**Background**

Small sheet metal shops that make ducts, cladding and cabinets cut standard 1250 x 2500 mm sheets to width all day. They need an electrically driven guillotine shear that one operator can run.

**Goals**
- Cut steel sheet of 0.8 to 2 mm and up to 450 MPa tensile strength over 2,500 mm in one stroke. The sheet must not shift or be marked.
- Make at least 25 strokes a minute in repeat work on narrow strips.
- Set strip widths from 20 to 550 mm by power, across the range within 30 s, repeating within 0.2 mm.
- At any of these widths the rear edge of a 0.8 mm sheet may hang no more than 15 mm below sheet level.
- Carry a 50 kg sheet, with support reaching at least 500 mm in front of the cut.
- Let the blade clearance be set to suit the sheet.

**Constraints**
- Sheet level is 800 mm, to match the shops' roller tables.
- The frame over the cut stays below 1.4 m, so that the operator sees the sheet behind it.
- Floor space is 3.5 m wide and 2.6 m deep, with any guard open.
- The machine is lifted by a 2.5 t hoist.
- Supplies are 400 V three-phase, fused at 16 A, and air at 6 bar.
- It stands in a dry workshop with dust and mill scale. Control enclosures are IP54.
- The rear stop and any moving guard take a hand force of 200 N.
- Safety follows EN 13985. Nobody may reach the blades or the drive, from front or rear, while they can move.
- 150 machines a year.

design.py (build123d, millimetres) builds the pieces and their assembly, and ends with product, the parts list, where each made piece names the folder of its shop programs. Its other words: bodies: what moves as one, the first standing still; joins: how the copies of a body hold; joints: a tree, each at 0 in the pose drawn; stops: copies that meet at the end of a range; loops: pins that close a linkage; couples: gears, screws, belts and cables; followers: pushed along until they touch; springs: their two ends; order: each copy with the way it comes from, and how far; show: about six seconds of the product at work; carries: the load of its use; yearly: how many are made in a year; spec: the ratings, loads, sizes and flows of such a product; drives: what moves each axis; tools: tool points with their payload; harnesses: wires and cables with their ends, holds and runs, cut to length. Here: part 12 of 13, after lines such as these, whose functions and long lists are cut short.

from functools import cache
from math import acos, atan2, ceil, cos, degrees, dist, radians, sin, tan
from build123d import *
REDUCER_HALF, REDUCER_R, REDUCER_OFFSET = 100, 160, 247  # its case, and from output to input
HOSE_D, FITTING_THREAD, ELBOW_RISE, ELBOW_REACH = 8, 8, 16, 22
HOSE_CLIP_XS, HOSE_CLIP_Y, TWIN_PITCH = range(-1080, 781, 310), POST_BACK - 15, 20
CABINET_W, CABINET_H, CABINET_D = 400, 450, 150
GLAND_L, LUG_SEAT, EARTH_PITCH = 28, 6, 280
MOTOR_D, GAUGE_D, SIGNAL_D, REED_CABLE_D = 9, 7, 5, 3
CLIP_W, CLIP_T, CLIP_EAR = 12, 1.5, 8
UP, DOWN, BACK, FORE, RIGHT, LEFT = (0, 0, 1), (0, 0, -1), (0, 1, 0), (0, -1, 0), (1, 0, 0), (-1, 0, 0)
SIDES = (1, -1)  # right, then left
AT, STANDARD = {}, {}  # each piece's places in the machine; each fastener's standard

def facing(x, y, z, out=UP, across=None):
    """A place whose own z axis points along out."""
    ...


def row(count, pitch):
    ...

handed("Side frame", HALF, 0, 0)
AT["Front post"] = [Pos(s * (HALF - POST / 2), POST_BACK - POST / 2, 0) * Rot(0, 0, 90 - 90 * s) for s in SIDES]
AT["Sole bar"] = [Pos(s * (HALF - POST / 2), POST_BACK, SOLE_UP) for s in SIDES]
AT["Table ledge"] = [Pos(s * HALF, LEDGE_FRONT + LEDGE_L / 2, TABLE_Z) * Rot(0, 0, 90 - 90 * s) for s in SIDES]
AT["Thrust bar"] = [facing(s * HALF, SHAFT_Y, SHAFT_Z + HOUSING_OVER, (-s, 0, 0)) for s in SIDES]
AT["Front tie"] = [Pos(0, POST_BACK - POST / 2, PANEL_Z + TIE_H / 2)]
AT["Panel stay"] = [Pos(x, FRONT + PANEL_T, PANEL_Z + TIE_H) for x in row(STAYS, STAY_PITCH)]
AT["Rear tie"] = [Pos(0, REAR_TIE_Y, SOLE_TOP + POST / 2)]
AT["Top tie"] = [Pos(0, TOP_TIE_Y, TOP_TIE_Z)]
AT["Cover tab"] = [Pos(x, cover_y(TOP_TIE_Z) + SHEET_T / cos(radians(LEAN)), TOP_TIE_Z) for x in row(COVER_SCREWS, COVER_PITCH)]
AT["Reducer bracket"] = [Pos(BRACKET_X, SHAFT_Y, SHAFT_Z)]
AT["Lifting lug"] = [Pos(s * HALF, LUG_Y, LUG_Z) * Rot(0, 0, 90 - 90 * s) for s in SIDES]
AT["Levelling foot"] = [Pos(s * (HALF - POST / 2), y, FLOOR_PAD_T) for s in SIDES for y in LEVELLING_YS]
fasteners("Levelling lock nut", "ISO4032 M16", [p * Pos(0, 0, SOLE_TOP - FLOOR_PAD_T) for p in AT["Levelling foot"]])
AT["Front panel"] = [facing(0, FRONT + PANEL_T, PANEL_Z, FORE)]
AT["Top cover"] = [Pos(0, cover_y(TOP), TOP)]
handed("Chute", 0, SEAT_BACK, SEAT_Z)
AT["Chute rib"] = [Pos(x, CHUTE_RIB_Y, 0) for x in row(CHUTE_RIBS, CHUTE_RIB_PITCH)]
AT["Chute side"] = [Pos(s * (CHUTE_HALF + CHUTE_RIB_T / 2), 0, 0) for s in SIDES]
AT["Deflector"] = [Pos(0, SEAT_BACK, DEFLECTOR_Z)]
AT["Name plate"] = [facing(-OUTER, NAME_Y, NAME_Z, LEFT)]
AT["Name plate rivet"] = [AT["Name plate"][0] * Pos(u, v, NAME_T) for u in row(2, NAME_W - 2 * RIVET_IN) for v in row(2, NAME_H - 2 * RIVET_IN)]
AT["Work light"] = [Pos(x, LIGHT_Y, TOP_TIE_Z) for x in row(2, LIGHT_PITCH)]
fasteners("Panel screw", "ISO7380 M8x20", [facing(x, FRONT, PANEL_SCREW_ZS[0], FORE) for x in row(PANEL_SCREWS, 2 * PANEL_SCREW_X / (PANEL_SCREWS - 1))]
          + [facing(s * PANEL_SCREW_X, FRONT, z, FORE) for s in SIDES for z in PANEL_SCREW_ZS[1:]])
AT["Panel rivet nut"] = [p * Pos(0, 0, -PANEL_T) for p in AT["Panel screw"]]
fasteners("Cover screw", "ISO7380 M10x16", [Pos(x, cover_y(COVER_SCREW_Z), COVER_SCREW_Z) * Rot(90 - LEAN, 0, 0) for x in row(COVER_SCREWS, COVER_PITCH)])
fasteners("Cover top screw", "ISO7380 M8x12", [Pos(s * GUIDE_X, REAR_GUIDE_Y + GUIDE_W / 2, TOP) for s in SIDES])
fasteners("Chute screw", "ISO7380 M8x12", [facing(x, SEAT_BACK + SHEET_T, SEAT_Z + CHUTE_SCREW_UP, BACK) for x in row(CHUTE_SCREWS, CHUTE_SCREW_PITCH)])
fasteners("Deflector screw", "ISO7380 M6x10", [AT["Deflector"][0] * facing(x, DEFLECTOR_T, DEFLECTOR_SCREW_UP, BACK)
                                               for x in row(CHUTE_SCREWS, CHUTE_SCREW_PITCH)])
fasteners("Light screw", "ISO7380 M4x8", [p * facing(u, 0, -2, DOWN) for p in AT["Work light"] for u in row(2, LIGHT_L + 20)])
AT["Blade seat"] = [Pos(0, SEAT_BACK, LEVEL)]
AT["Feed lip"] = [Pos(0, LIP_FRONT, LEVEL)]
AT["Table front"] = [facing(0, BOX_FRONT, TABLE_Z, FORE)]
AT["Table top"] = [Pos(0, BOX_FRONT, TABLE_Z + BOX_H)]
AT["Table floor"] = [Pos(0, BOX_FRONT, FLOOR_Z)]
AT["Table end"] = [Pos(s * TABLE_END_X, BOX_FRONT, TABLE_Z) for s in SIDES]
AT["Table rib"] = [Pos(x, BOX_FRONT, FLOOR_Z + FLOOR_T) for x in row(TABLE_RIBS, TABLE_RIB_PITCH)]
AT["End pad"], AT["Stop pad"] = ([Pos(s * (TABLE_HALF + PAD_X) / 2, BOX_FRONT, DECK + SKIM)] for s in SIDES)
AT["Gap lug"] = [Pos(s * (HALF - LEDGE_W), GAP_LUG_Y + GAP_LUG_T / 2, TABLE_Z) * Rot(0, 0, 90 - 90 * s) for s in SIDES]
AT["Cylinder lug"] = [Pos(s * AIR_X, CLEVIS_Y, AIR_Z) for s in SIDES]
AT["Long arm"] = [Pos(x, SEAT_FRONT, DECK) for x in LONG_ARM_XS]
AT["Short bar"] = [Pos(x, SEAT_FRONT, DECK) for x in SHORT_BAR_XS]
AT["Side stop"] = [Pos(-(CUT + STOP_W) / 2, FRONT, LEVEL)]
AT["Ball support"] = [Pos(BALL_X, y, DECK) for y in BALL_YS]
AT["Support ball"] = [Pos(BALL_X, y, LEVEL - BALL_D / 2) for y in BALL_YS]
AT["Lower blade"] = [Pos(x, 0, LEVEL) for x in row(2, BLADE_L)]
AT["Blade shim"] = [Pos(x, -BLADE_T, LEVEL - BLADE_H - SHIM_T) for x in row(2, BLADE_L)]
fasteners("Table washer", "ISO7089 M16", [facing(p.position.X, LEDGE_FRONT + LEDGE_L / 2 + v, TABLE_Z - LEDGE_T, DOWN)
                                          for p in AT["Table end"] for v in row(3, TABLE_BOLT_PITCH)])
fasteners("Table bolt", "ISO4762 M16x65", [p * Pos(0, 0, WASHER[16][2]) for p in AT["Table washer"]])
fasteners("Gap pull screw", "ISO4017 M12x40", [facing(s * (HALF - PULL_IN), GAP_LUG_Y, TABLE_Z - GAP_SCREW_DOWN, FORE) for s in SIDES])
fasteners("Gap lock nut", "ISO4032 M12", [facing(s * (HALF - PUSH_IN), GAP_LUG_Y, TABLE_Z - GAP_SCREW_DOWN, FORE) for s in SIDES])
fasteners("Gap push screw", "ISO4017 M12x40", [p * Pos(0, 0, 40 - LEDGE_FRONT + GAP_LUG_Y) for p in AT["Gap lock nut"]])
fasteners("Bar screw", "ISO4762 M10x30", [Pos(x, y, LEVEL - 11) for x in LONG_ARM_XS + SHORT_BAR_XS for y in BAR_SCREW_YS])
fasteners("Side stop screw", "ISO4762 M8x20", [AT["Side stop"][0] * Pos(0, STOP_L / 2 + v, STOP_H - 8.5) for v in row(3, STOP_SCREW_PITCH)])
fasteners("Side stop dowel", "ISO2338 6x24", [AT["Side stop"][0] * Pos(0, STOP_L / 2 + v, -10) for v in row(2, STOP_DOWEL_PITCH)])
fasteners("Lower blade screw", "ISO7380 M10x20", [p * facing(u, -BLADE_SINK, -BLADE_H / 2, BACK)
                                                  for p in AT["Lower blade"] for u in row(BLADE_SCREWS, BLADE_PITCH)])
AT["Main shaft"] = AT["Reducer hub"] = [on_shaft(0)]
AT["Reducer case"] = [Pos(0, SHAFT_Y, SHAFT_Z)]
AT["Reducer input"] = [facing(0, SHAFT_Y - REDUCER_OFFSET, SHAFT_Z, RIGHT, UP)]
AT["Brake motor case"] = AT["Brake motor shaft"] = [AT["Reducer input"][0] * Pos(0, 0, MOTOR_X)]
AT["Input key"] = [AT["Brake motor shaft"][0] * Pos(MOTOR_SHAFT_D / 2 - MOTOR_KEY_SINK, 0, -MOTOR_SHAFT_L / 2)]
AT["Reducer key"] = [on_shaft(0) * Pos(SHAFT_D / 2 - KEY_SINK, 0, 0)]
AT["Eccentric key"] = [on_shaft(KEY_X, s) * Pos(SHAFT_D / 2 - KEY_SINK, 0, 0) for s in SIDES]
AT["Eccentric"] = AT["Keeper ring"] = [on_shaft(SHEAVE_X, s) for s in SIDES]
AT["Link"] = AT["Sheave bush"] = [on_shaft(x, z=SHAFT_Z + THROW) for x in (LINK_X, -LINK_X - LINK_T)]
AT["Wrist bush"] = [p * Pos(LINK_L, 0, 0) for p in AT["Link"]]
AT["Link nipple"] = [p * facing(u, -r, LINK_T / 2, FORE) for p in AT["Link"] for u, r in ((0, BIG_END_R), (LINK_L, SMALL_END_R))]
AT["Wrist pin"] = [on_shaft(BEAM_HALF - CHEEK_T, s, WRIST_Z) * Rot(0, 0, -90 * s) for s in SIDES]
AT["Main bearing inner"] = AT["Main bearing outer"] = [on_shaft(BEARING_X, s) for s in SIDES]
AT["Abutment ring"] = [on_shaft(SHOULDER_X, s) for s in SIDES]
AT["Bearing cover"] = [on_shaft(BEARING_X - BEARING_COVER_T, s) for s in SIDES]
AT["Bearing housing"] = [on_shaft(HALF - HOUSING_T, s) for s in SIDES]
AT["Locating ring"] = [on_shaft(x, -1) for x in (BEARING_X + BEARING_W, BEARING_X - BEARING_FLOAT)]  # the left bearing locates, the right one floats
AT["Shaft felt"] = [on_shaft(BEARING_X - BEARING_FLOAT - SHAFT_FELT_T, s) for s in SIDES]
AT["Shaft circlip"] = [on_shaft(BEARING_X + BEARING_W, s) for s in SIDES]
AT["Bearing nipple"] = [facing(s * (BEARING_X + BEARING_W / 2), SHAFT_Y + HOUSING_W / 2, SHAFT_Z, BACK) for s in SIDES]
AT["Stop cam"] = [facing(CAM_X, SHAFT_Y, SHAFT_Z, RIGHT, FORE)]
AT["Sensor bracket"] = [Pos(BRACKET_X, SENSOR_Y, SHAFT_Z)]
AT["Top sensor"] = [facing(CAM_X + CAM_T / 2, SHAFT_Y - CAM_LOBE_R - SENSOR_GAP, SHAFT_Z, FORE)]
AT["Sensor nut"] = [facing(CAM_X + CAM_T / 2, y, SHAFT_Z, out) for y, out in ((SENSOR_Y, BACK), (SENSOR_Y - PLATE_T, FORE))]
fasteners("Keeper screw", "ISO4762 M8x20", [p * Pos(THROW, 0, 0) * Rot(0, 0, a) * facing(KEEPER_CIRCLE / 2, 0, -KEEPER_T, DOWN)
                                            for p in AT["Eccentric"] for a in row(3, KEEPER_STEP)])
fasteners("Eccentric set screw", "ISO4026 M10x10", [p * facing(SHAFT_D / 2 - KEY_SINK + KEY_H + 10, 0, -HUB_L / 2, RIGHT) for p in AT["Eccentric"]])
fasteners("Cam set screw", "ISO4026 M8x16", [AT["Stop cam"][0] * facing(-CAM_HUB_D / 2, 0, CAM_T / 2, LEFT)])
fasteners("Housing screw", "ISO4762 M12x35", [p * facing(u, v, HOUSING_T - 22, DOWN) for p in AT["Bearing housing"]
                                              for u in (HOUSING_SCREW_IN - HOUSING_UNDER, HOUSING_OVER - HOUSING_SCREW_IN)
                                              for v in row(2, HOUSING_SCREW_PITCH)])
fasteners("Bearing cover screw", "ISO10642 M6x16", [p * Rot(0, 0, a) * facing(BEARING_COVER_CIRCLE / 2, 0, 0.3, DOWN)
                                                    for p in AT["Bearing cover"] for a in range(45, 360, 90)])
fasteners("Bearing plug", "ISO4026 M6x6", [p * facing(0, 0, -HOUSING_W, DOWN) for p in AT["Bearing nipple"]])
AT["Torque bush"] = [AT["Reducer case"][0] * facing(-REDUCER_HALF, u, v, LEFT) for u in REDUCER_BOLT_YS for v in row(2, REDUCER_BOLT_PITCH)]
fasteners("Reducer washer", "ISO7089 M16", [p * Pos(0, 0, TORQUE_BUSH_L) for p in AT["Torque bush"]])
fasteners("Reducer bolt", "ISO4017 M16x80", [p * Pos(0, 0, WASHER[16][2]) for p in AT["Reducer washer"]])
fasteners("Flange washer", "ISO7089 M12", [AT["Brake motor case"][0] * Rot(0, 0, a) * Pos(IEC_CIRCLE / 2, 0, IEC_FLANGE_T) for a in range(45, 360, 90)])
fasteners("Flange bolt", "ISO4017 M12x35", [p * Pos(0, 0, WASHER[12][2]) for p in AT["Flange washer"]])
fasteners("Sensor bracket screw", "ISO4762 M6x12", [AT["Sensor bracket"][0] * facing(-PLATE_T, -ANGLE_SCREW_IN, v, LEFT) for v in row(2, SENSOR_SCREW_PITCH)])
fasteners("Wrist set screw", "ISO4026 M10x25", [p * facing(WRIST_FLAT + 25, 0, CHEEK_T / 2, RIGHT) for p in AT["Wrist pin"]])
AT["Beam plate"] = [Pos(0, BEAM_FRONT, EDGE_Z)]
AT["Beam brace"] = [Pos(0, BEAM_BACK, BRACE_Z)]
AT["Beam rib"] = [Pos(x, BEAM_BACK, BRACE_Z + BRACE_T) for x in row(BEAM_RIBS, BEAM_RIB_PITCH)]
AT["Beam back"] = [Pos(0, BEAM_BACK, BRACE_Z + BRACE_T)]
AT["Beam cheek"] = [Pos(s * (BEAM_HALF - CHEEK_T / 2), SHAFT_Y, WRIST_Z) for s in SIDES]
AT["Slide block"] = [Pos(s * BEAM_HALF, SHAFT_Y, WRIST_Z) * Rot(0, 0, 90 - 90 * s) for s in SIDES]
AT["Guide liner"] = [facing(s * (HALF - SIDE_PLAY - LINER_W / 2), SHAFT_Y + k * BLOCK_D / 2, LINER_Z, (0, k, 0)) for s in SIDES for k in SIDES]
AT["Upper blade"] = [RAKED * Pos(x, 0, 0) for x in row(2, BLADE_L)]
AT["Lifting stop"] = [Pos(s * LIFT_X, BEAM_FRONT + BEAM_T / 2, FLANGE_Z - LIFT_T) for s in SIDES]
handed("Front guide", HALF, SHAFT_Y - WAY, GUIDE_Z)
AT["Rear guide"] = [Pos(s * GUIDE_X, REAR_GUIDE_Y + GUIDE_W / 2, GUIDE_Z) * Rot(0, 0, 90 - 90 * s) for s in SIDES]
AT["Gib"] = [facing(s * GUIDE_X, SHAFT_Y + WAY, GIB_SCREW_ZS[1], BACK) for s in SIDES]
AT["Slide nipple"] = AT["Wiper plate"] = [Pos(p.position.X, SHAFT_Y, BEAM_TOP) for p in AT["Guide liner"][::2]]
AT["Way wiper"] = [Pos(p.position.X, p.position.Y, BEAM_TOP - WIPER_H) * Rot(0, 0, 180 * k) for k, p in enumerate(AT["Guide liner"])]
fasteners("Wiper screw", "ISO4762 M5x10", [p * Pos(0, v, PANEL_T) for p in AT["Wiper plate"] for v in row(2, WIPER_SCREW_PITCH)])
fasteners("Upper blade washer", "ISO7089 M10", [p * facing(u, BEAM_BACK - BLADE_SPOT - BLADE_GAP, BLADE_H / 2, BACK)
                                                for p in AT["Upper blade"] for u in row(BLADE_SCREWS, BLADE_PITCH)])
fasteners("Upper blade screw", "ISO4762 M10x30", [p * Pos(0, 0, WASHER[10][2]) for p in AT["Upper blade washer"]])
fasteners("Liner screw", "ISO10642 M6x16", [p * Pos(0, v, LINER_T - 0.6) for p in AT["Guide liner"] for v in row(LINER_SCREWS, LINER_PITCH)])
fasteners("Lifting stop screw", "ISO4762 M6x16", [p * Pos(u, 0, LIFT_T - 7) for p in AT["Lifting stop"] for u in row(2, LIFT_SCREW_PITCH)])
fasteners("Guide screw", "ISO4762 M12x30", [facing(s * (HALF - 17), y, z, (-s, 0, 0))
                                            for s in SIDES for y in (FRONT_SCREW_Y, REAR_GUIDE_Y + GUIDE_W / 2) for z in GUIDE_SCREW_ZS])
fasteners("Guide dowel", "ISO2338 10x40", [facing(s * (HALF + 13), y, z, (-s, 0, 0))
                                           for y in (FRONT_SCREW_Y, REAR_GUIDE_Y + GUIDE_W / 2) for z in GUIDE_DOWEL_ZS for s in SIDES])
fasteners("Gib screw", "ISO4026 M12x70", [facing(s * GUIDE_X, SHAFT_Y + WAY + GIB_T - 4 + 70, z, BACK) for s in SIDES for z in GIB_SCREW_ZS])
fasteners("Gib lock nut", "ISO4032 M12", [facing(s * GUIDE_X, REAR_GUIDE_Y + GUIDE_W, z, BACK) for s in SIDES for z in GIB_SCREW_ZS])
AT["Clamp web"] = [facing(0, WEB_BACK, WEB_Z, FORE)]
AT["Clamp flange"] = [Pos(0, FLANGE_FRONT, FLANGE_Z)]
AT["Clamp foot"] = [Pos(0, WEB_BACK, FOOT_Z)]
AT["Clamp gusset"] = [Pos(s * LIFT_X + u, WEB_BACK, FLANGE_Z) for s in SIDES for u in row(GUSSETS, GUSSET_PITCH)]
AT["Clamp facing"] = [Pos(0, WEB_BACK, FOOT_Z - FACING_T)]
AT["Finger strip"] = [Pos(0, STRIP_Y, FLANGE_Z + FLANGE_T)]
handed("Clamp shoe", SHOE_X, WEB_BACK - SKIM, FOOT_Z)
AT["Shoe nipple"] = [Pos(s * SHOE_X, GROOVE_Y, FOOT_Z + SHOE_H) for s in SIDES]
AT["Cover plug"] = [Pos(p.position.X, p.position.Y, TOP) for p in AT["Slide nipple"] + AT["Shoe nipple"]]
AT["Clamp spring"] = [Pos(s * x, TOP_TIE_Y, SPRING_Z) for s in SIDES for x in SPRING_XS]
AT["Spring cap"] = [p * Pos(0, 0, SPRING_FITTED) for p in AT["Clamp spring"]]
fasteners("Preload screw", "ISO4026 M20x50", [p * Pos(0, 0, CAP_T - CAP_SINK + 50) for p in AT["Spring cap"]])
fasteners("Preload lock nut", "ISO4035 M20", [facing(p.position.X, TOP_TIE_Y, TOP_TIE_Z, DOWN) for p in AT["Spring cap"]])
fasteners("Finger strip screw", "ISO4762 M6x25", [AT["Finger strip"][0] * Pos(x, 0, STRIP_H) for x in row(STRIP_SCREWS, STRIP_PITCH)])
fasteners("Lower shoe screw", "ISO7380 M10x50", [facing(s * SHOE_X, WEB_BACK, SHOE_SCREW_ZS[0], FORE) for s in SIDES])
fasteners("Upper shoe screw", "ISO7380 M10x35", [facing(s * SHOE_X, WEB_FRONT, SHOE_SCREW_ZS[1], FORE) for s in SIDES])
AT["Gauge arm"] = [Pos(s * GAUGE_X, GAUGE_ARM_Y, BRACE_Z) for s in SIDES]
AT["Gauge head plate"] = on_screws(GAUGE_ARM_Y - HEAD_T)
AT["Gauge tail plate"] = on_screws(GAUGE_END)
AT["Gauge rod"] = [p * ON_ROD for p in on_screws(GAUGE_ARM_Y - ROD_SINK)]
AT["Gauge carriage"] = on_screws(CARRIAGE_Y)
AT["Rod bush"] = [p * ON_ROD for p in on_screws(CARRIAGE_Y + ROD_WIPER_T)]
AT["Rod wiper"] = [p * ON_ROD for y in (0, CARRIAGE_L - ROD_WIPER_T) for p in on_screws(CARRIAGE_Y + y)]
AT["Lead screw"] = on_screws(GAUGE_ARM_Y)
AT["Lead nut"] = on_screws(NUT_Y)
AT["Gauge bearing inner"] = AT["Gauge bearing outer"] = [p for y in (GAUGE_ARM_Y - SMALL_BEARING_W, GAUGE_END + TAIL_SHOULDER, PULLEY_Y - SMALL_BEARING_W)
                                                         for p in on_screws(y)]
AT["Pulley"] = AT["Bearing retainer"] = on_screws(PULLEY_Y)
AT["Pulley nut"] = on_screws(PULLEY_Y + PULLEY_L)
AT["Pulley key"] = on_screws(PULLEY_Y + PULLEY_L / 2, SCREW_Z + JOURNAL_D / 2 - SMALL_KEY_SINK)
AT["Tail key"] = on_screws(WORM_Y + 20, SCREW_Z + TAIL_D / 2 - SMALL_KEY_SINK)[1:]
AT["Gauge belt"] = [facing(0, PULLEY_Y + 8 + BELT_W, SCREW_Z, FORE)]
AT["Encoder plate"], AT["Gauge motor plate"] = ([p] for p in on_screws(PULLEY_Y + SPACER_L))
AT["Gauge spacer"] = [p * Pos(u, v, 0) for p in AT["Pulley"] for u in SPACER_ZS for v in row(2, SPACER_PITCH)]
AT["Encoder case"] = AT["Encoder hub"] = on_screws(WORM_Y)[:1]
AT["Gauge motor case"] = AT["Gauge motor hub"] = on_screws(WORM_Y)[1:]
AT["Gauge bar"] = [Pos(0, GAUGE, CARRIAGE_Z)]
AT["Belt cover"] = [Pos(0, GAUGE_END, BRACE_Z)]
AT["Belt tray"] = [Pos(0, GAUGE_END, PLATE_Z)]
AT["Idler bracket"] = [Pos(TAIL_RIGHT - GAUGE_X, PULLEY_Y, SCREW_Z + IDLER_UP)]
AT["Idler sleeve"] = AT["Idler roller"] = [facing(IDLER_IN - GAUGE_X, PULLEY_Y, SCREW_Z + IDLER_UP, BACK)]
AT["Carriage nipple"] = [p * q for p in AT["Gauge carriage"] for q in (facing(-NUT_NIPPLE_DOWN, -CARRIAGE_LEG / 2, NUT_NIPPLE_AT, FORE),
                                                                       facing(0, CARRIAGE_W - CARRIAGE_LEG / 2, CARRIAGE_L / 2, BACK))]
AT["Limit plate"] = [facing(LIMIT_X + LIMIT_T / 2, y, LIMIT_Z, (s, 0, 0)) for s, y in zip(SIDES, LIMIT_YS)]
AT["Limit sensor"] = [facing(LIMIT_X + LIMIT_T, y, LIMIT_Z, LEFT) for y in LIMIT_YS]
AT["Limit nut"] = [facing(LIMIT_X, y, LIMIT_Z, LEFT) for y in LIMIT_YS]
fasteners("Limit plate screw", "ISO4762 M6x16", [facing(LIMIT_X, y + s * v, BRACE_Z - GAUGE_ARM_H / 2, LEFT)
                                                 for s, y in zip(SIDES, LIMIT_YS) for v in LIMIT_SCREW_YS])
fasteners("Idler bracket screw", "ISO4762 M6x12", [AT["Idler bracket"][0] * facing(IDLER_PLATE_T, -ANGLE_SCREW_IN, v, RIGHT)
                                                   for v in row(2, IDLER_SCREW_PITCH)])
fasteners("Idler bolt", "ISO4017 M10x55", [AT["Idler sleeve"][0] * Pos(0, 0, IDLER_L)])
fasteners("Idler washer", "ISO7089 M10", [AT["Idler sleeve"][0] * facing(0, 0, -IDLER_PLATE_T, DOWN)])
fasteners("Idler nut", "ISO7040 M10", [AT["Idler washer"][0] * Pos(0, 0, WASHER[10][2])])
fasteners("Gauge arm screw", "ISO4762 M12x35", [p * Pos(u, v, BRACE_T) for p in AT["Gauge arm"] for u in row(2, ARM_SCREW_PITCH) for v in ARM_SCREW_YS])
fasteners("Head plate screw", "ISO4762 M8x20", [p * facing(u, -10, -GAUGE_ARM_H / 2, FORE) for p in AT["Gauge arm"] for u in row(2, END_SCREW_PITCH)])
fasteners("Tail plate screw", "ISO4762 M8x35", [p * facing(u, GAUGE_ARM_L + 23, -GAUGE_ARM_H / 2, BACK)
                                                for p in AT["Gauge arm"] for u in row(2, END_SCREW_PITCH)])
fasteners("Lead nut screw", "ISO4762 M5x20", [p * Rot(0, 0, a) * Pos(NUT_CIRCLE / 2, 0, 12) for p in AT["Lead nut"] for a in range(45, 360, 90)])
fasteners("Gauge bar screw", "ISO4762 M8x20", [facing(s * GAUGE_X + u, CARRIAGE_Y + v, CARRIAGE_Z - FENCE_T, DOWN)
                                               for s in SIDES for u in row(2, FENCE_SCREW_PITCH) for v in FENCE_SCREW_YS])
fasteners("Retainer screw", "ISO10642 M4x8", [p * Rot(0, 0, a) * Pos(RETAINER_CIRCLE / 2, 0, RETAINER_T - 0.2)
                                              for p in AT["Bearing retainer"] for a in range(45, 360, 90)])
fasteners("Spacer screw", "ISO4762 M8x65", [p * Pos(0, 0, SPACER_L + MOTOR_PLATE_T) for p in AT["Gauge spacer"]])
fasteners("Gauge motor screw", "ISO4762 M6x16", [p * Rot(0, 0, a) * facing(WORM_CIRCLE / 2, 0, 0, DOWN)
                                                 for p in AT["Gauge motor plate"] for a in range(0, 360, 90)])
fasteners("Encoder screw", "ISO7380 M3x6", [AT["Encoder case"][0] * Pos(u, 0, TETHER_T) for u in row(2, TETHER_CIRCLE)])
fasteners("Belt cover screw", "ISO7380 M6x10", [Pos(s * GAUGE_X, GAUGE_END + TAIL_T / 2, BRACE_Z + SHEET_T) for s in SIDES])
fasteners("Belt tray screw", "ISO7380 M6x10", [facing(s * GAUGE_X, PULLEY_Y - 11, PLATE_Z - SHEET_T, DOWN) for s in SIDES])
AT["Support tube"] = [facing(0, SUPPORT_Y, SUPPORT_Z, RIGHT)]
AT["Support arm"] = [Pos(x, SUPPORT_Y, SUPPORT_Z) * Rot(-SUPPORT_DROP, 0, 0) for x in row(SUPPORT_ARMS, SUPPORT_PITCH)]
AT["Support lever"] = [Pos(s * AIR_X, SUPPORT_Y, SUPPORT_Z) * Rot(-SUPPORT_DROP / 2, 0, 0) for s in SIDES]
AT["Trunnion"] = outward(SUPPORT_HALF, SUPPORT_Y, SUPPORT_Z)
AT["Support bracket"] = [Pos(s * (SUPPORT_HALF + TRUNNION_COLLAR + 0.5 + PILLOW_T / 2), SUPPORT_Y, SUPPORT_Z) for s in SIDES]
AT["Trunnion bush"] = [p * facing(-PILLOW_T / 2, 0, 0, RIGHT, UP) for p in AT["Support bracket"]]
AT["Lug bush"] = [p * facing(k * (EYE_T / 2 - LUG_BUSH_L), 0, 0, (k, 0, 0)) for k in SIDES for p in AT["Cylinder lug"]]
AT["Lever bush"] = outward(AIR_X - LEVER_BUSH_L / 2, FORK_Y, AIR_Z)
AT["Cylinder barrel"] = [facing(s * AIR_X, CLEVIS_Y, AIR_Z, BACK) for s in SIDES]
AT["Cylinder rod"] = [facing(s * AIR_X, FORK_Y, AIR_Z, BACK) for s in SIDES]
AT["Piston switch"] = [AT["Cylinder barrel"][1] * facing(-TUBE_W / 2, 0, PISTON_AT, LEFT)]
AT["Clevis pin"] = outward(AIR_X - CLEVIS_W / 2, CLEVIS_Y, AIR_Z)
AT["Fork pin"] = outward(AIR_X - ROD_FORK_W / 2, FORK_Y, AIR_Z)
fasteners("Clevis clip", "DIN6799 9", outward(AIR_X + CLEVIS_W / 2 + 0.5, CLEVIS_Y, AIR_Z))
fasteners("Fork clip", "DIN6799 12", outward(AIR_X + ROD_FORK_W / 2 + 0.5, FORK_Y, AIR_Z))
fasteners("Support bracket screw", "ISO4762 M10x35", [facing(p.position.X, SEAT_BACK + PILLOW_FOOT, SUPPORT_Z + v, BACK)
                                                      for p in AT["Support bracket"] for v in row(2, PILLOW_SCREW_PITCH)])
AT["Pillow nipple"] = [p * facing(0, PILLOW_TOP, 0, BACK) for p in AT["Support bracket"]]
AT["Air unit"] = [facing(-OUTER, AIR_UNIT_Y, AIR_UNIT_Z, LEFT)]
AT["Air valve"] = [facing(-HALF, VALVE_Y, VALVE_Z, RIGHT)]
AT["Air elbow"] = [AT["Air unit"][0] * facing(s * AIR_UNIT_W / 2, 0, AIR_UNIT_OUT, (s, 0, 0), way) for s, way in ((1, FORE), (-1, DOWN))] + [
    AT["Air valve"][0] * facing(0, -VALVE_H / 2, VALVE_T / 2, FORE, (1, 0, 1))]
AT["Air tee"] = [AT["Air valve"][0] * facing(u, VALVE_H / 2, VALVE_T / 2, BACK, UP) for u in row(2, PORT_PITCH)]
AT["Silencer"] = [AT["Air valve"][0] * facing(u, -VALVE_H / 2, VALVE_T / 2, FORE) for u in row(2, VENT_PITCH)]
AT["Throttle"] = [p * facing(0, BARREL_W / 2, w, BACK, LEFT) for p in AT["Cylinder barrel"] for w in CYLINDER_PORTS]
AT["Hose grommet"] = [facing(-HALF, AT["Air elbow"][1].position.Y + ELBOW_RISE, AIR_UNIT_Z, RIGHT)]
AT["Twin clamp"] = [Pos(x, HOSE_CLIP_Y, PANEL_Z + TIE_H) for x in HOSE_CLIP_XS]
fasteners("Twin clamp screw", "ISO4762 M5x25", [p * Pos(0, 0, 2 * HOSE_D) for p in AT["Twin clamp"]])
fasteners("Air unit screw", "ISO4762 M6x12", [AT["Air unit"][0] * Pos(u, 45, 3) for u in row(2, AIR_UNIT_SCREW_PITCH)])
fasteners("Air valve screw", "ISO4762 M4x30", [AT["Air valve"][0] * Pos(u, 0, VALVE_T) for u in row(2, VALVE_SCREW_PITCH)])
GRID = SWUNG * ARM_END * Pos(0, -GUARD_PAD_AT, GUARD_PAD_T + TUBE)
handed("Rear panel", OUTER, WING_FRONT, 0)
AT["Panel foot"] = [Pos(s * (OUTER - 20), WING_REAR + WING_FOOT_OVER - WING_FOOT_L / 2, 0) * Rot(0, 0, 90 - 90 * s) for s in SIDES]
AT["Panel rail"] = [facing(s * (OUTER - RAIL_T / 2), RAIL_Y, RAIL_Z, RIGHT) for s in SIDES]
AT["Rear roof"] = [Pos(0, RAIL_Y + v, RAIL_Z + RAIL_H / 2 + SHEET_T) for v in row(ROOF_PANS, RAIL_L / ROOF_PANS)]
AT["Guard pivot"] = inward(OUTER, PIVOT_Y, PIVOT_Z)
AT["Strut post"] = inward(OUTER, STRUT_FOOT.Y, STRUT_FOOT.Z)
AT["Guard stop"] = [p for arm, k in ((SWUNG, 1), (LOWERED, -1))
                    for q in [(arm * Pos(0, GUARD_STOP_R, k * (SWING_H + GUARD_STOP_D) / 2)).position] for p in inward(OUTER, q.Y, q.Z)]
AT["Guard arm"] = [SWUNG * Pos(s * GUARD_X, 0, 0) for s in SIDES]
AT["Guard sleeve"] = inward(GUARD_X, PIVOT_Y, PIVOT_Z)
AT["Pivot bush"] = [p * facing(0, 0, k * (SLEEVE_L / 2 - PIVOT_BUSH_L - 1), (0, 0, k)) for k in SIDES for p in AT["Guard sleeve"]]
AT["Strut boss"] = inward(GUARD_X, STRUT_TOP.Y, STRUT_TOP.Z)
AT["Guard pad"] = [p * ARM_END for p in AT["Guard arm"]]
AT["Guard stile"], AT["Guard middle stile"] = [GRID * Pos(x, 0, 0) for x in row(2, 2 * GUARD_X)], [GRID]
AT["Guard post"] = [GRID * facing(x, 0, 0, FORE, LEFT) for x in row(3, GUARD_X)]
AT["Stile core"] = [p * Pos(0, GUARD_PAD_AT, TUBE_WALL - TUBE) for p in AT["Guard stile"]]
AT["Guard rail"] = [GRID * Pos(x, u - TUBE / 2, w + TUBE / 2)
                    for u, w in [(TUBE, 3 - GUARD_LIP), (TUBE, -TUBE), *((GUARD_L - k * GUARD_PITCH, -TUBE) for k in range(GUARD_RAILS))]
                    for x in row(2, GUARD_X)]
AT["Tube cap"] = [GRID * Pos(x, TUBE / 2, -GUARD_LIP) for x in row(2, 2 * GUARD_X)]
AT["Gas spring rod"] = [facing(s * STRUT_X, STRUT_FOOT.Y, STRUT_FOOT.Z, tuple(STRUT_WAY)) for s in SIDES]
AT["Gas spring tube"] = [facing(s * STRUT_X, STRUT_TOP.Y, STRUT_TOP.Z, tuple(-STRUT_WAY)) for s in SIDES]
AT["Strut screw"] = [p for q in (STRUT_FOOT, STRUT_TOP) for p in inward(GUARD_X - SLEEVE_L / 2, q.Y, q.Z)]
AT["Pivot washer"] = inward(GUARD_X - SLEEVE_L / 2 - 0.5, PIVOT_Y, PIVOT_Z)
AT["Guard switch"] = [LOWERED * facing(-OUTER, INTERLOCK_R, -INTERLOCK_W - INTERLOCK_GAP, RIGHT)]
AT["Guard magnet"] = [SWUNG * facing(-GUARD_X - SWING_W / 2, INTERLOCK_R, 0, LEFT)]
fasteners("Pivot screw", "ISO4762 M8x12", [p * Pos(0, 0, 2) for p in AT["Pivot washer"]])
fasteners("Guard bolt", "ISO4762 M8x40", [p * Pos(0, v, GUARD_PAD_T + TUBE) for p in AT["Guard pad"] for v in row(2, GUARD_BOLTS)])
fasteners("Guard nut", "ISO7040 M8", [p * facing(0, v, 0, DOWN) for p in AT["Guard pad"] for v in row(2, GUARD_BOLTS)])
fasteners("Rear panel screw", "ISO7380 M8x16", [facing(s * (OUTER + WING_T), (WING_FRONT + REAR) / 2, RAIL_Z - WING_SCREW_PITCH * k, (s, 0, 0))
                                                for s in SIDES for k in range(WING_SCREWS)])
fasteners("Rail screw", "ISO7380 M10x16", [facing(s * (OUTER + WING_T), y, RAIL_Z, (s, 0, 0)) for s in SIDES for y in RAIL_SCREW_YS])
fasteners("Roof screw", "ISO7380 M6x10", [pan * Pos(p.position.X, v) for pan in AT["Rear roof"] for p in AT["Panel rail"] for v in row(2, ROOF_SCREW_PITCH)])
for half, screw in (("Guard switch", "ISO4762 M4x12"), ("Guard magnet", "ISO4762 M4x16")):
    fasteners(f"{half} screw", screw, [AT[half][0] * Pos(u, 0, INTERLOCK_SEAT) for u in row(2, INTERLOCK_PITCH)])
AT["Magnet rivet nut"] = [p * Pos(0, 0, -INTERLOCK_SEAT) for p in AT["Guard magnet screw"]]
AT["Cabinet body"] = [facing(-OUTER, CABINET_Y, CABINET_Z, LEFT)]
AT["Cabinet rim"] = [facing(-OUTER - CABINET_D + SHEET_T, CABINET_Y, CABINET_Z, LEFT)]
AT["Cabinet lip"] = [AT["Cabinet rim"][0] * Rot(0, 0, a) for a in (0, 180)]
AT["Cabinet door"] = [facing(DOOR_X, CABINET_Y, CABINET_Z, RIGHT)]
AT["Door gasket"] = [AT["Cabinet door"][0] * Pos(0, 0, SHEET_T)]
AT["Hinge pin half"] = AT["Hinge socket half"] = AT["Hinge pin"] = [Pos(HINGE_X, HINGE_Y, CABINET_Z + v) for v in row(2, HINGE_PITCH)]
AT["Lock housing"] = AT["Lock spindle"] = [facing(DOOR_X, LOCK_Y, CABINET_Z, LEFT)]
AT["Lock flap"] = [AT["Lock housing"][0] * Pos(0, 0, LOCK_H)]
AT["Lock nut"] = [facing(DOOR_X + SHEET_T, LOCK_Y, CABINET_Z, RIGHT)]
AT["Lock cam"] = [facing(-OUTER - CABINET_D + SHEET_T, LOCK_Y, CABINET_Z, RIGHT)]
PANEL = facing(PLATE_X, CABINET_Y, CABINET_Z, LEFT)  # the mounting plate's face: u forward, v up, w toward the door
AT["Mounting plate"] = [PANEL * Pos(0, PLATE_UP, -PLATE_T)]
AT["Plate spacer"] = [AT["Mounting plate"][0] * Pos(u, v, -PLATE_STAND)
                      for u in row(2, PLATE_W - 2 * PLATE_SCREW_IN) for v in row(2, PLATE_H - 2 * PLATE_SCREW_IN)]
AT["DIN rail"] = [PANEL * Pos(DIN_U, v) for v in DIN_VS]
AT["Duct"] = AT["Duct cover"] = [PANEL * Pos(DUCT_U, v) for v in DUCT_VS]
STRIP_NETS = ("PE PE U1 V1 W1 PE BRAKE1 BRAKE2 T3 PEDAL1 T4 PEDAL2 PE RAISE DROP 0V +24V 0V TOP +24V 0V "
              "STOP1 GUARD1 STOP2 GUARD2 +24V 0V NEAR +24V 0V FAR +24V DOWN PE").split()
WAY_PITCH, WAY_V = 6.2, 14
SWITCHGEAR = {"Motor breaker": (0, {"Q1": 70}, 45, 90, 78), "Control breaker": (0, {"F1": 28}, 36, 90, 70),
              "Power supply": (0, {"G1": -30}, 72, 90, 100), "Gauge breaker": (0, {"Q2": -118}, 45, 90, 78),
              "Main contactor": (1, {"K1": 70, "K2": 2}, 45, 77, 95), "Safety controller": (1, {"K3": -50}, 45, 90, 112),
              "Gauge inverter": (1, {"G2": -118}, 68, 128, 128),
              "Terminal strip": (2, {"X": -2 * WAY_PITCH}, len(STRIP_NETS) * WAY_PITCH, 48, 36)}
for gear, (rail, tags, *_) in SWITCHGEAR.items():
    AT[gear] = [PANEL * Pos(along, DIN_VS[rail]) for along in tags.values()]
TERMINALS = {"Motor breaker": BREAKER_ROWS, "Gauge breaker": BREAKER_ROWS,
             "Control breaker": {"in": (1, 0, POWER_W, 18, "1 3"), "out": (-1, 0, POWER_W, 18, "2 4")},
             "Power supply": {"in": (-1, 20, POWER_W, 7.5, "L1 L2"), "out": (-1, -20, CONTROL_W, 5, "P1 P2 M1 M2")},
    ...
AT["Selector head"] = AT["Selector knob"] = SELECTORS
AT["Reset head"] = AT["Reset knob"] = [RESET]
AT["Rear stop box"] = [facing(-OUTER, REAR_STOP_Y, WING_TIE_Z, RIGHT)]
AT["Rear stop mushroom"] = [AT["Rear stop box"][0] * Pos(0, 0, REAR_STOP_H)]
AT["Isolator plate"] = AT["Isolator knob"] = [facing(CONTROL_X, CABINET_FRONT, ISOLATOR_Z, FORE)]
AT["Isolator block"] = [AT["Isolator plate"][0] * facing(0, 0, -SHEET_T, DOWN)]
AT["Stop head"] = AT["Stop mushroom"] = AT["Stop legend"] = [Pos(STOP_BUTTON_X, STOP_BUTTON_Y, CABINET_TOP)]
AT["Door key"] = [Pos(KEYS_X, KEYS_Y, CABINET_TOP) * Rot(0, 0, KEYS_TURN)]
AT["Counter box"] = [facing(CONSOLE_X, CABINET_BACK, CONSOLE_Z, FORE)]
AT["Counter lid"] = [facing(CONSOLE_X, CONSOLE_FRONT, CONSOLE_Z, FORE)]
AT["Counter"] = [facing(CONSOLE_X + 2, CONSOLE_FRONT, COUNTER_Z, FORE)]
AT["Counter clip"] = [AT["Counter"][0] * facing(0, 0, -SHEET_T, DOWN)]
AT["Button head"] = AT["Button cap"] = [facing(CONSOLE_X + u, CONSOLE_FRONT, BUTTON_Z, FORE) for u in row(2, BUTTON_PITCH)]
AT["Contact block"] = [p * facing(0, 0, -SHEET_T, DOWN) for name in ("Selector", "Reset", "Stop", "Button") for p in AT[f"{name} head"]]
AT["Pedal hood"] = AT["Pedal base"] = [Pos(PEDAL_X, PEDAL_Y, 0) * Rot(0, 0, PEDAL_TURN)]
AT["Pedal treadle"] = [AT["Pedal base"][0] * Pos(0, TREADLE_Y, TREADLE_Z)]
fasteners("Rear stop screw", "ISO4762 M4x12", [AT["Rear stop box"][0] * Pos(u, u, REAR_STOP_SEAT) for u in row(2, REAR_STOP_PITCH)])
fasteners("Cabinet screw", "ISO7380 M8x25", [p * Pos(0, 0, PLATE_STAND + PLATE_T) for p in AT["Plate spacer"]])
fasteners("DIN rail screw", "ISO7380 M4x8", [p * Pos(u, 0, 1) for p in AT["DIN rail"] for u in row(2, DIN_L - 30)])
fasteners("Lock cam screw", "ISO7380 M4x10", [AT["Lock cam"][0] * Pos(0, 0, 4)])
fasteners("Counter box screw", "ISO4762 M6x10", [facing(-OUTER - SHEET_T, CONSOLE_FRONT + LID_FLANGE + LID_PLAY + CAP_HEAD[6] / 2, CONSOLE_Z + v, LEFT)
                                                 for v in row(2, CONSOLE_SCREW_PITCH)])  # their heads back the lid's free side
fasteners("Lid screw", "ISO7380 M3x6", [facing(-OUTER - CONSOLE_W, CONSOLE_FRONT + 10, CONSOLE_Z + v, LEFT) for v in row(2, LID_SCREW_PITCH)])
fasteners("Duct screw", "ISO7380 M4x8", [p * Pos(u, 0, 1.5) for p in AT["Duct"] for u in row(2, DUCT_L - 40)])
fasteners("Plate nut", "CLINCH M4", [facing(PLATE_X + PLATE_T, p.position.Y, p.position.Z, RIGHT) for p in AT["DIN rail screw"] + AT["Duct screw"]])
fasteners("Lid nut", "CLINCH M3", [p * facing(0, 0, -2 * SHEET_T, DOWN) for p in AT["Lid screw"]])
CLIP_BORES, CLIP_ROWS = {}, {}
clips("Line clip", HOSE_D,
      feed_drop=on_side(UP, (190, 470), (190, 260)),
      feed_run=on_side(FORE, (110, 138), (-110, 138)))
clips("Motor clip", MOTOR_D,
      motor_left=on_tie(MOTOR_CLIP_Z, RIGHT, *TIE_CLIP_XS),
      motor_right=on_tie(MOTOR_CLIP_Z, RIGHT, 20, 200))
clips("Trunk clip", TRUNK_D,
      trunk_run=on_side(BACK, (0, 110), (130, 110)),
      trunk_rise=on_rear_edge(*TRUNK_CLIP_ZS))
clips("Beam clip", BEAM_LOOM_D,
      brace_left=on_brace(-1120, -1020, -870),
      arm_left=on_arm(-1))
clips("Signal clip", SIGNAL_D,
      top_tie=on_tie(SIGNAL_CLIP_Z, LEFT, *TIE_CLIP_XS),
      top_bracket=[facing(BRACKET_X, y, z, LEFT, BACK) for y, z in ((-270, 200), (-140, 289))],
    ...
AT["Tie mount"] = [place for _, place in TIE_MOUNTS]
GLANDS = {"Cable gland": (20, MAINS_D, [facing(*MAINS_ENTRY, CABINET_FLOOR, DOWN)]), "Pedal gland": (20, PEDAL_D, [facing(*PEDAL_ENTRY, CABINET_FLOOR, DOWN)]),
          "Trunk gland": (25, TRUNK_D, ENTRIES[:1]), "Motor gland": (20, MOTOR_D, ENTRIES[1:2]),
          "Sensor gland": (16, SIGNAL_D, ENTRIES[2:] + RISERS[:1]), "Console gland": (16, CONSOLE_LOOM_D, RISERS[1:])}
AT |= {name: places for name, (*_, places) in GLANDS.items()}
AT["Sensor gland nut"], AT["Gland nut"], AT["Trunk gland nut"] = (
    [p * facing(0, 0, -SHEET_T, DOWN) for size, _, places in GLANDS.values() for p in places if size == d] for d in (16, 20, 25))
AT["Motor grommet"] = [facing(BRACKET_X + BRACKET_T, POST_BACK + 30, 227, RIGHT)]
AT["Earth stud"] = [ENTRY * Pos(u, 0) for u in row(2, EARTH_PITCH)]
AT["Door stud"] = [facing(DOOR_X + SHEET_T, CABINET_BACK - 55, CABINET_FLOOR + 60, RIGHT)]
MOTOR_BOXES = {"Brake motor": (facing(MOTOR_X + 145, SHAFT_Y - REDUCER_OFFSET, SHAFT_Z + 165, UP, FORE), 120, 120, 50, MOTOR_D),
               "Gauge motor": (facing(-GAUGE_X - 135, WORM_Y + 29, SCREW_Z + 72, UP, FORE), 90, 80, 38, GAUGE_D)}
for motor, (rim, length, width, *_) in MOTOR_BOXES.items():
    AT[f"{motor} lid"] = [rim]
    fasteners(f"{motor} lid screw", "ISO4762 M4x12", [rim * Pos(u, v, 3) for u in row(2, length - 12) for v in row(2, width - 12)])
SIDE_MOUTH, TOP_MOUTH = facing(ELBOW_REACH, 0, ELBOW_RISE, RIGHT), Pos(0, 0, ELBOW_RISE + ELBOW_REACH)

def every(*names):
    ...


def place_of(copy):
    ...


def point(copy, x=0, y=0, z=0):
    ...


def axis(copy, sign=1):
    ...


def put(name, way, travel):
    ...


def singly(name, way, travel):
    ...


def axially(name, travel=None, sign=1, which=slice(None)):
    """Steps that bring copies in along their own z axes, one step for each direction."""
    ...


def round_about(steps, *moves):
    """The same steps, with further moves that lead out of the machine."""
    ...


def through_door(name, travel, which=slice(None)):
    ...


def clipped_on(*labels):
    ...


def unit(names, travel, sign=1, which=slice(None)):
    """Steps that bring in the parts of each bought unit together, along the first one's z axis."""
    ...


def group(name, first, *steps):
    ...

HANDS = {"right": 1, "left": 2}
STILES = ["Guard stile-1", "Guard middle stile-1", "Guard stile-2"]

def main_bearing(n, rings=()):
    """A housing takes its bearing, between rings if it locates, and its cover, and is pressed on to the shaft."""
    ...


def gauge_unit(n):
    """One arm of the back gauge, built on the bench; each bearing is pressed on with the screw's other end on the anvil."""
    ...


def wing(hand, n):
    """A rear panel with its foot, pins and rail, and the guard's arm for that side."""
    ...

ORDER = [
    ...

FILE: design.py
    group("drive", "Main shaft-1", put("Reducer key", UP, 20), *unit(("Reducer hub", "Reducer case", "Reducer input"), 1500),
          {"group": "motor", "steps": [{"put": every("Brake motor case", "Brake motor shaft")}, put("Input key", UP, 20)]}, put("@motor", RIGHT, 70),
          *(step for name, travel in (("Flange washer", 20), ("Flange bolt", 38)) for which, way in ((slice(0, 4, 3), 1), (slice(1, 3), -1))
            for step in round_about(axially(name, travel, which=which), [0, 0, way * REDUCER_R])),
          put("Stop cam", LEFT, 1250), *axially("Cam set screw"), put("Eccentric key", UP, 20),
          *(step for n, inside in ((1, LEFT), (2, RIGHT)) for step in (
              group(f"crank {n}", f"Eccentric-{n}", put(f"@link {n}", inside, 120), put(f"Keeper ring-{n}", inside, 90),
                    *axially("Keeper screw", which=slice(3 * n - 3, 3 * n))),
              put(f"@crank {n}", axis(f"Eccentric-{n}"), 150))),
          *axially("Eccentric set screw"), *axially("Abutment ring", 50),
          *main_bearing(1), *main_bearing(2, singly("Locating ring", RIGHT, 40)), *axially("Shaft circlip", 20)),
    *axially("Torque bush", 60), put("@drive", BACK, 600), *round_about(axially("Housing screw", 200), [0, 400, 0]),
    *axially("Reducer washer"), *axially("Reducer bolt"),
    put("Sensor bracket", LEFT, 80), *axially("Sensor bracket screw"), put("Sensor nut-1", UP, 50), put("Top sensor", FORE, 60), put("Sensor nut-2", FORE, 40),
    # Table
    group("table", "Table top-1", put("Table end", DOWN, 30), put("Table rib", DOWN, 30), put("Blade seat", BACK, 30),
          put("Table front", FORE, 30), put("Table floor", DOWN, 100),
          put("End pad", UP, 40), put("Stop pad", UP, 40), put("Feed lip", UP, 40),
          put("Gap lug", DOWN, 60), put("Cylinder lug", DOWN, 60), *axially("Lug bush", 40),
          *singly("Blade shim", BACK, 20), *singly("Lower blade", BACK, 20),
          *axially("Lower blade screw"), *axially("Gap lock nut"), *axially("Gap push screw")),
    {"put": ["@table"], "path": [[0, 0, 165], [0, -450, 0]]},
    *(step for s, own in zip(SIDES, (slice(3), slice(3, 6)))
      for name in ("Table washer", "Table bolt") for step in round_about(axially(name, 75, which=own), [-100 * s, 0, 0], [0, -450, 0])),
    *axially("Gap pull screw"),
    # Blade beam
    put("Front guide right", BACK, 230), put("Front guide left", BACK, 230), put("Rear guide", BACK, 80),
    *(step for name in ("Guide screw", "Guide dowel") for step in round_about(axially(name, 200), [0, 400, 0])),
    put("Gib", UP, 580), *axially("Gib screw"), *axially("Gib lock nut"),
    group("beam", "Beam plate-1", put("Beam brace", BACK, 30), put("Beam rib", UP, 140), put("Beam back", UP, 140), put("Beam cheek", BACK, 260),
          put("Slide block-1", RIGHT, 30), put("Slide block-2", LEFT, 30), *axially("Guide liner", 20), *axially("Liner screw"), *axially("Slide nipple", 15),
          *singly("Upper blade", FORE, 20), *axially("Upper blade washer"), *axially("Upper blade screw"),
          put("Lifting stop", UP, 110), *axially("Lifting stop screw")),
    put("@beam", UP, 600), *axially("Wrist pin", 110, -1), *axially("Wrist set screw"),
    *(step for n in (1, 2) for step in (group(f"wiper {n}", f"Wiper plate-{n}", *singly("Way wiper", DOWN, 20)[2 * n - 2:2 * n]), put(f"@wiper {n}", UP, 100))),
    *axially("Wiper screw", 100), *clipped_on("lamp_rise"),
    # Hold-down
    *({"put": [f"Clamp shoe {hand}-1"], "path": [[-11 * s, 0, 0], [0, -180, 0]]} for hand, s in zip(HANDS, SIDES)), *axially("Shoe nipple", 230),
    group("hold-down", "Clamp web-1", put("Clamp flange", UP, 20), put("Clamp gusset", BACK, 80), put("Clamp foot", BACK, 20), put("Clamp facing", DOWN, 20)),
    put("Work light", DOWN, 30), *axially("Light screw"),
    put("@hold-down", FORE, 450), *axially("Lower shoe screw"), *axially("Upper shoe screw"),
    *(step for n in range(1, len(AT["Clamp spring"]) + 1)  # they go in at their free length, with the hold-down on the table
      for step in (group(f"spring {n}", f"Clamp spring-{n}", put(f"Spring cap-{n}", UP, 20)), {"put": [f"@spring {n}"], "path": [[0, 0, 5], [0, -120, 0]]})),
    {"put": every("Preload lock nut"), "path": [[0, 0, -2], [0, -120, 0]]}, *axially("Preload screw"),
    put("Finger strip", FORE, 60), *axially("Finger strip screw"),
    # Chute and sheet support
    group("chute", "Chute right-1", put("Chute left", LEFT, 20), put("Chute rib", DOWN, 80), put("Chute side-1", RIGHT, 20), put("Chute side-2", LEFT, 20)),
    put("@chute", BACK, 900), *axially("Chute screw"),
    *(group(f"pillow {n}", f"Support bracket-{n}", put(f"Trunnion bush-{n}", RIGHT, 50), put(f"Pillow nipple-{n}", BACK, 15)) for n in (1, 2)),
    group("support", "Support tube-1", *(put(f"Support arm-{n}", LEFT if n < 5 else RIGHT, 1050) for n in (4, 5, 3, 6, 2, 7)),
          put("Support lever-1", RIGHT, 100), put("Support lever-2", LEFT, 100), put("Support arm-8", RIGHT, 50), put("Support arm-1", LEFT, 50),
          *axially("Trunnion", 40), *axially("Lever bush", 30), put("@pillow 1", RIGHT, 50), put("@pillow 2", LEFT, 50)),
    put("@support", BACK, 900), *axially("Support bracket screw"), put("Deflector", BACK, 900), *axially("Deflector screw"),
    *(step for n in (1, 2) for step in (
        {"group": f"cylinder {n}", "steps": [{"put": [f"Cylinder barrel-{n}", f"Cylinder rod-{n}"]}, *axially("Throttle", 20, which=slice(2 * n - 2, 2 * n)),
                                             *axially("Piston switch", 20, which=slice(n - 1))]},
        {"put": [f"@cylinder {n}"], "path": [[0, 0, -60], [0, -460, 0]]})),
    *axially("Clevis pin", 80, -1), *axially("Fork pin", 50, -1), put("Clevis clip", DOWN, 25), put("Fork clip", DOWN, 25),

    # Back gauge
    *(step for n in (1, 2) for step in (gauge_unit(n), put(f"@gauge unit {n}", BACK, 300))), *axially("Gauge arm screw"),
    put("Gauge bar", DOWN, 50), *axially("Gauge bar screw"), put("Limit plate", LEFT, 30), *axially("Limit plate screw"),
    *axially("Limit sensor", 30), *axially("Limit nut", 50),
    put("Idler bracket", BACK, 120), *axially("Idler bracket screw"),
    put("Pulley", BACK, 130), {"put": ["Gauge belt-1"], "in_place": "wound"},  # the endless belt lies round the pulleys as they slide on
    put("Pulley nut", BACK, 100), put("Tail key", UP, 20), *unit(("Idler sleeve", "Idler roller"), 120),
    *axially("Idler bolt"), *axially("Idler washer"), *axially("Idler nut"), *axially("Gauge spacer", 80),
    *(step for n, name in ((1, "Encoder"), (2, "Gauge motor")) for step in (
        group(f"gauge end {n}", f"{name} plate-1", *unit((f"{name} case", f"{name} hub"), 20), *axially(f"{name} screw")),
        put(f"@gauge end {n}", BACK, 90))),
    *axially("Spacer screw"), put("Belt tray", DOWN, 160), *axially("Belt tray screw"), put("Belt cover", UP, 160), *axially("Belt cover screw"),
    # Bars, rear panels and guard
    put("Long arm", FORE, 400), put("Short bar", FORE, 400), *axially("Bar screw"), put("Side stop", FORE, 360), *axially("Side stop screw"),
    *axially("Side stop dowel"), *unit(("Ball support", "Support ball"), 45),
    *(step for hand, n in HANDS.items() for step in wing(hand, n)), *axially("Rear panel screw"), *axially("Pivot washer", 20), *axially("Pivot screw"),
    group("guard frame", STILES[1], put("Guard post-2", DOWN, 40), {"put": every("Guard rail")[::2], "from": list(LEFT), "travel": 30},
          {"put": every("Guard rail")[1::2], "from": list(RIGHT), "travel": 30},
          *(put(copy, way, 40) for n, way in ((1, LEFT), (3, RIGHT)) for copy in (STILES[n - 1], f"Guard post-{n}")),
          *axially("Tube cap", 20, -1), put("Stile core", GRID.y_axis.direction, 560)),
    put("@guard frame", axis("Guard pad-1"), 100), *axially("Guard bolt"), *axially("Guard nut", 15),
    *({"put": [f"Gas spring tube-{n}", f"Gas spring rod-{n}"], "from": list(way), "travel": 40} for n, way in ((1, LEFT), (2, RIGHT))),
    *axially("Strut screw", 35),
    *axially("Guard switch", 20), *axially("Guard switch screw"), *unit(("Rear stop box", "Rear stop mushroom"), 20), *axially("Rear stop screw", 70),
    *clipped_on("feed_drop", "feed_run", "trunk_run", "trunk_rise", "brace_left", "brace_middle", "arm_left", "arm_right", "lamp_turn"),
    *round_about(clipped_on("brace_under"), [0, 400, 0]),
    # Controls
    group("cabinet", "Cabinet body-1", put("Cabinet rim", LEFT, 20), *singly("Cabinet lip", LEFT, 20), put("Hinge pin half", BACK, 20),
          *axially("Cable gland", 20), *axially("Pedal gland", 20),
          *(step for name in list(GLANDS)[2:] for step in round_about(axially(name, 20), [0, 0, 40], [-CABINET_D, 0, 0])),
          *round_about(axially("Gland nut", 30, which=slice(2)), [0, 30, 0], [-CABINET_D, 0, 0]),
          *axially("Gland nut", 20, which=slice(2, None)), *axially("Trunk gland nut", 20), *axially("Sensor gland nut", 20, which=slice(2)),
          *round_about(axially("Sensor gland nut", 45, which=slice(2, None)), [0, -40, 0], [-CABINET_D, 0, 0])),
    put("@cabinet", LEFT, 50), *axially("Plate spacer", 180), *axially("Earth stud", 180),
    group("switchgear", "Mounting plate-1", *axially("Plate nut"), *axially("DIN rail", 20), *axially("DIN rail screw"),
          *axially("Duct", 20), *axially("Duct screw", 80), *(put(name, LEFT, 20) for name in SWITCHGEAR)),
    put("@switchgear", LEFT, 200), *axially("Cabinet screw"), *axially("Tie mount", 20, which=slice(3)), *through_door("Tie mount", 25, slice(3, 7)),
    *unit(("Selector head", "Selector knob"), 30), *unit(("Reset head", "Reset knob"), 30),
    *axially("Stop legend", 20), *unit(("Stop head", "Stop mushroom"), 30),
    *through_door("Contact block", 25, slice(3, None, -1)),
    *unit(("Isolator plate", "Isolator knob"), 30), *through_door("Isolator block", 24),
    {"put": ["Counter box-1"], "path": [[0, 0, 35], [-200, 0, 0]]}, *axially("Counter box screw"),
    *axially("Duct cover", CABINET_D), *(step for motor in MOTOR_BOXES for step in (*axially(f"{motor} lid", 20), *axially(f"{motor} lid screw"))),
    group("counter lid", "Counter lid-1", *axially("Lid nut"), *axially("Counter", 100), *axially("Counter clip", 100),
          *unit(("Button head", "Button cap"), 30), *axially("Contact block", 20, which=slice(4, None))),
    put("@counter lid", FORE, 100), *axially("Lid screw"),
    group("door", "Cabinet door-1", put("Hinge socket half", BACK, 20), put("Door stud", RIGHT, 40), put("Door gasket", RIGHT, 40),
          *unit(("Lock housing", "Lock spindle", "Lock flap"), 45), *axially("Lock nut", 40),
          *axially("Lock cam", 15), *axially("Lock cam screw")),
    {"put": ["@door"], "path": [[0, 13, 0], [-60, 0, 0]]}, put("Hinge pin", UP, 60), put("Door key", UP, 40),
    group("air unit", "Air unit-1", *axially("Air elbow", 20, which=slice(2))), put("@air unit", LEFT, 30), *axially("Air unit screw"),
    # Covers and pedal
    {"put": ["Top cover-1"], "path": [[0, -8, 2], [0, 0, 35], [0, -20, 0], [0, 0, 130]]}, *axially("Cover screw"),
    *axially("Cover top screw"), *axially("Cover plug", 15), put("Front panel", FORE, 30), *axially("Panel screw"),
    *({"put": [pan], "path": [[0, 0, 80], [0, -1200, 0]]} for pan in every("Rear roof")), *axially("Roof screw"),
    {"put": every("Pedal base", "Pedal hood", "Pedal treadle"), "from": list(LEFT), "travel": 200},
]


# ---------------------------------------------------------------- Hoses and wiring
ON_BENCH, IN_PLACE = "Terminal strip-1", "Counter box screw-1"  # the steps after which the plate and the machine are wired


def spot(place):
    return [round(v, 3) for v in place.position]


def heading(way):
    return [round(v, 6) for v in way.direction]


def end(copy, by, at=Location(), marks="", pitch=0):
    """Where a line ends: it leaves along the z axis of a place on a copy, its terminals in a row along the x axis."""
    place = place_of(copy) * at
    pins = {mark: spot(place * Pos(u, 0)) for mark, u in zip(marks.split(), row(len(marks.split()), pitch))}
    return {"on": copy, "by": by, "at": spot(place), "out": heading(place.z_axis), "row": heading(place.x_axis), **({"pins": pins} if pins else {})}


def clip_row(label):
    name, which = CLIP_ROWS[label]
    return [{"by": copy, "at": point(copy, z=CLIP_BORES[name] / 2 + CLIP_T), "along": heading(place_of(copy).x_axis)} for copy in every(name)[which]]


def clip(label, k=0):
    return clip_row(label)[k]


def tied(n, d=SIGNAL_D):
    copy = f"Tie mount-{n}"
    return {"tie": copy, "at": point(copy, z=5.6 + d / 2), "along": heading(place_of(copy).x_axis)}


def sealed(name, n=1):
    copy = f"{name} gland-{n}"
    return {"by": copy, "at": point(copy, z=GLAND_L - 8), "along": axis(copy)}


def stripped(copy, at):
    """Where a cable's jacket ends."""
    place = place_of(copy) * at
    return {"by": "strip", "at": spot(place), "along": heading(place.z_axis)}


def run(*stops, **how):
    return {"via": stops, **how}


def harness(name, ends, *runs, after=IN_PLACE, **lines):
    """Runs list ends by name, holds, points and free lengths; a stretch without a length is as long as its way."""
    holds, laid = [], []
    for one in runs:
        via, way, length = [], [], None
        for stop in one["via"]:
            if isinstance(stop, int):
                length = stop
            elif isinstance(stop, list):
                way.append(stop)
            else:
                if isinstance(stop, dict) and stop not in holds:
                    holds.append(stop)
                label, at = (stop, ends[stop]["at"]) if isinstance(stop, str) else (f"hold {holds.index(stop) + 1}", stop["at"])
                if way:
                    via += [ceil(sum(map(dist, way, [*way[1:], at])) + 0.5) if length is None else length, *way[1:]]
                via.append(label)
                way, length = [at], None
        laid.append({**one, "via": via})
    return {"name": name, "after": after, "ends": ends, "holds": {f"hold {k + 1}": hold for k, hold in enumerate(holds)}, "runs": laid, **lines}


def hose(name, colour, start, finish, *way):
    return harness(name, {"a": start, "b": finish}, run("a", *way, "b"), after="Air unit screw-1",
                   cables=[{"kind": f"{colour} PU hose 8x6", "d": HOSE_D, "from": "a", "to": "b"}])


def mouth(copy, at=SIDE_MOUTH):
    return end(copy, "fitting", at)


def along_tie(side):
    """Straight through one side of the twin clamps."""
    first, *others = ({"by": copy, "at": point(copy, y=side * TWIN_PITCH / 2, z=HOSE_D), "along": list(RIGHT)} for copy in every("Twin clamp"))
    return [first, *(stop for a, b, clamp in zip(HOSE_CLIP_XS, HOSE_CLIP_XS[1:], others) for stop in (b - a, clamp))]


HOSES = [
    hose("Air supply", "red", mouth("Air elbow-1"), {"by": "open", "at": [-1500, 116, 0], "out": list(UP)}, 625, [-1440, 136, 190], [-1495, 115, 105]),
    hose("Air feed", "blue", mouth("Air elbow-2"), mouth("Air elbow-3"), 200, [-1352, 175, 570], *clip_row("feed_drop"), 165, *clip_row("feed_run"), 155),
    hose("Left lift hose", "blue", mouth("Air tee-1", TOP_MOUTH), mouth("Throttle-3"), 374),
    hose("Left drop hose", "black", mouth("Air tee-2", TOP_MOUTH), mouth("Throttle-4"), 459, [-1345, -245, 400]),
    hose("Right lift hose", "blue", mouth("Air tee-1"), mouth("Throttle-1"), 325, *along_tie(-1), 434),
    hose("Right drop hose", "black", mouth("Air tee-2"), mouth("Throttle-2"), 320, *along_tie(1), 512),
]


def on_panel(u, v, w):
    return spot(PANEL * Pos(u, v, w))


def node(u, v, w, way=FORE):
    """A breakout in the cabinet."""
    return {"at": on_panel(u, v, w), "along": list(way)}


def ways(first, last, side):
    """Neighbouring ways of the terminal strip: side 1 for the cabinet's wires, -1 for the machine's cables."""
    middle = (len(STRIP_NETS) + 1 - first - last) / 2 * WAY_PITCH
    return end("Terminal strip-1", "ferrule", facing(middle, side * WAY_V, SWITCHGEAR["Terminal strip"][-1], UP, LEFT),
               " ".join(map(str, range(first, last + 1))), WAY_PITCH)


def lug(copy, way):
    return end(copy, "ring M6", facing(0, 0, LUG_SEAT, way, UP))


ENDS = {f"{tag} {name}": end(copy, "ferrule", facing(along, side * SWITCHGEAR[device][3] / 2, height, (0, side, 0), LEFT), marks, pitch)
        for device, rows in TERMINALS.items() for tag, copy in zip(SWITCHGEAR[device][1], every(device))
        for name, (side, along, height, pitch, marks) in rows.items()}
ENDS |= {f"X{first}": ways(first, last, 1) for first, last in ((3, 5), (7, 8), (9, 13), (14, 19), (20, 23), (24, 28), (31, 33), (34, 34))}
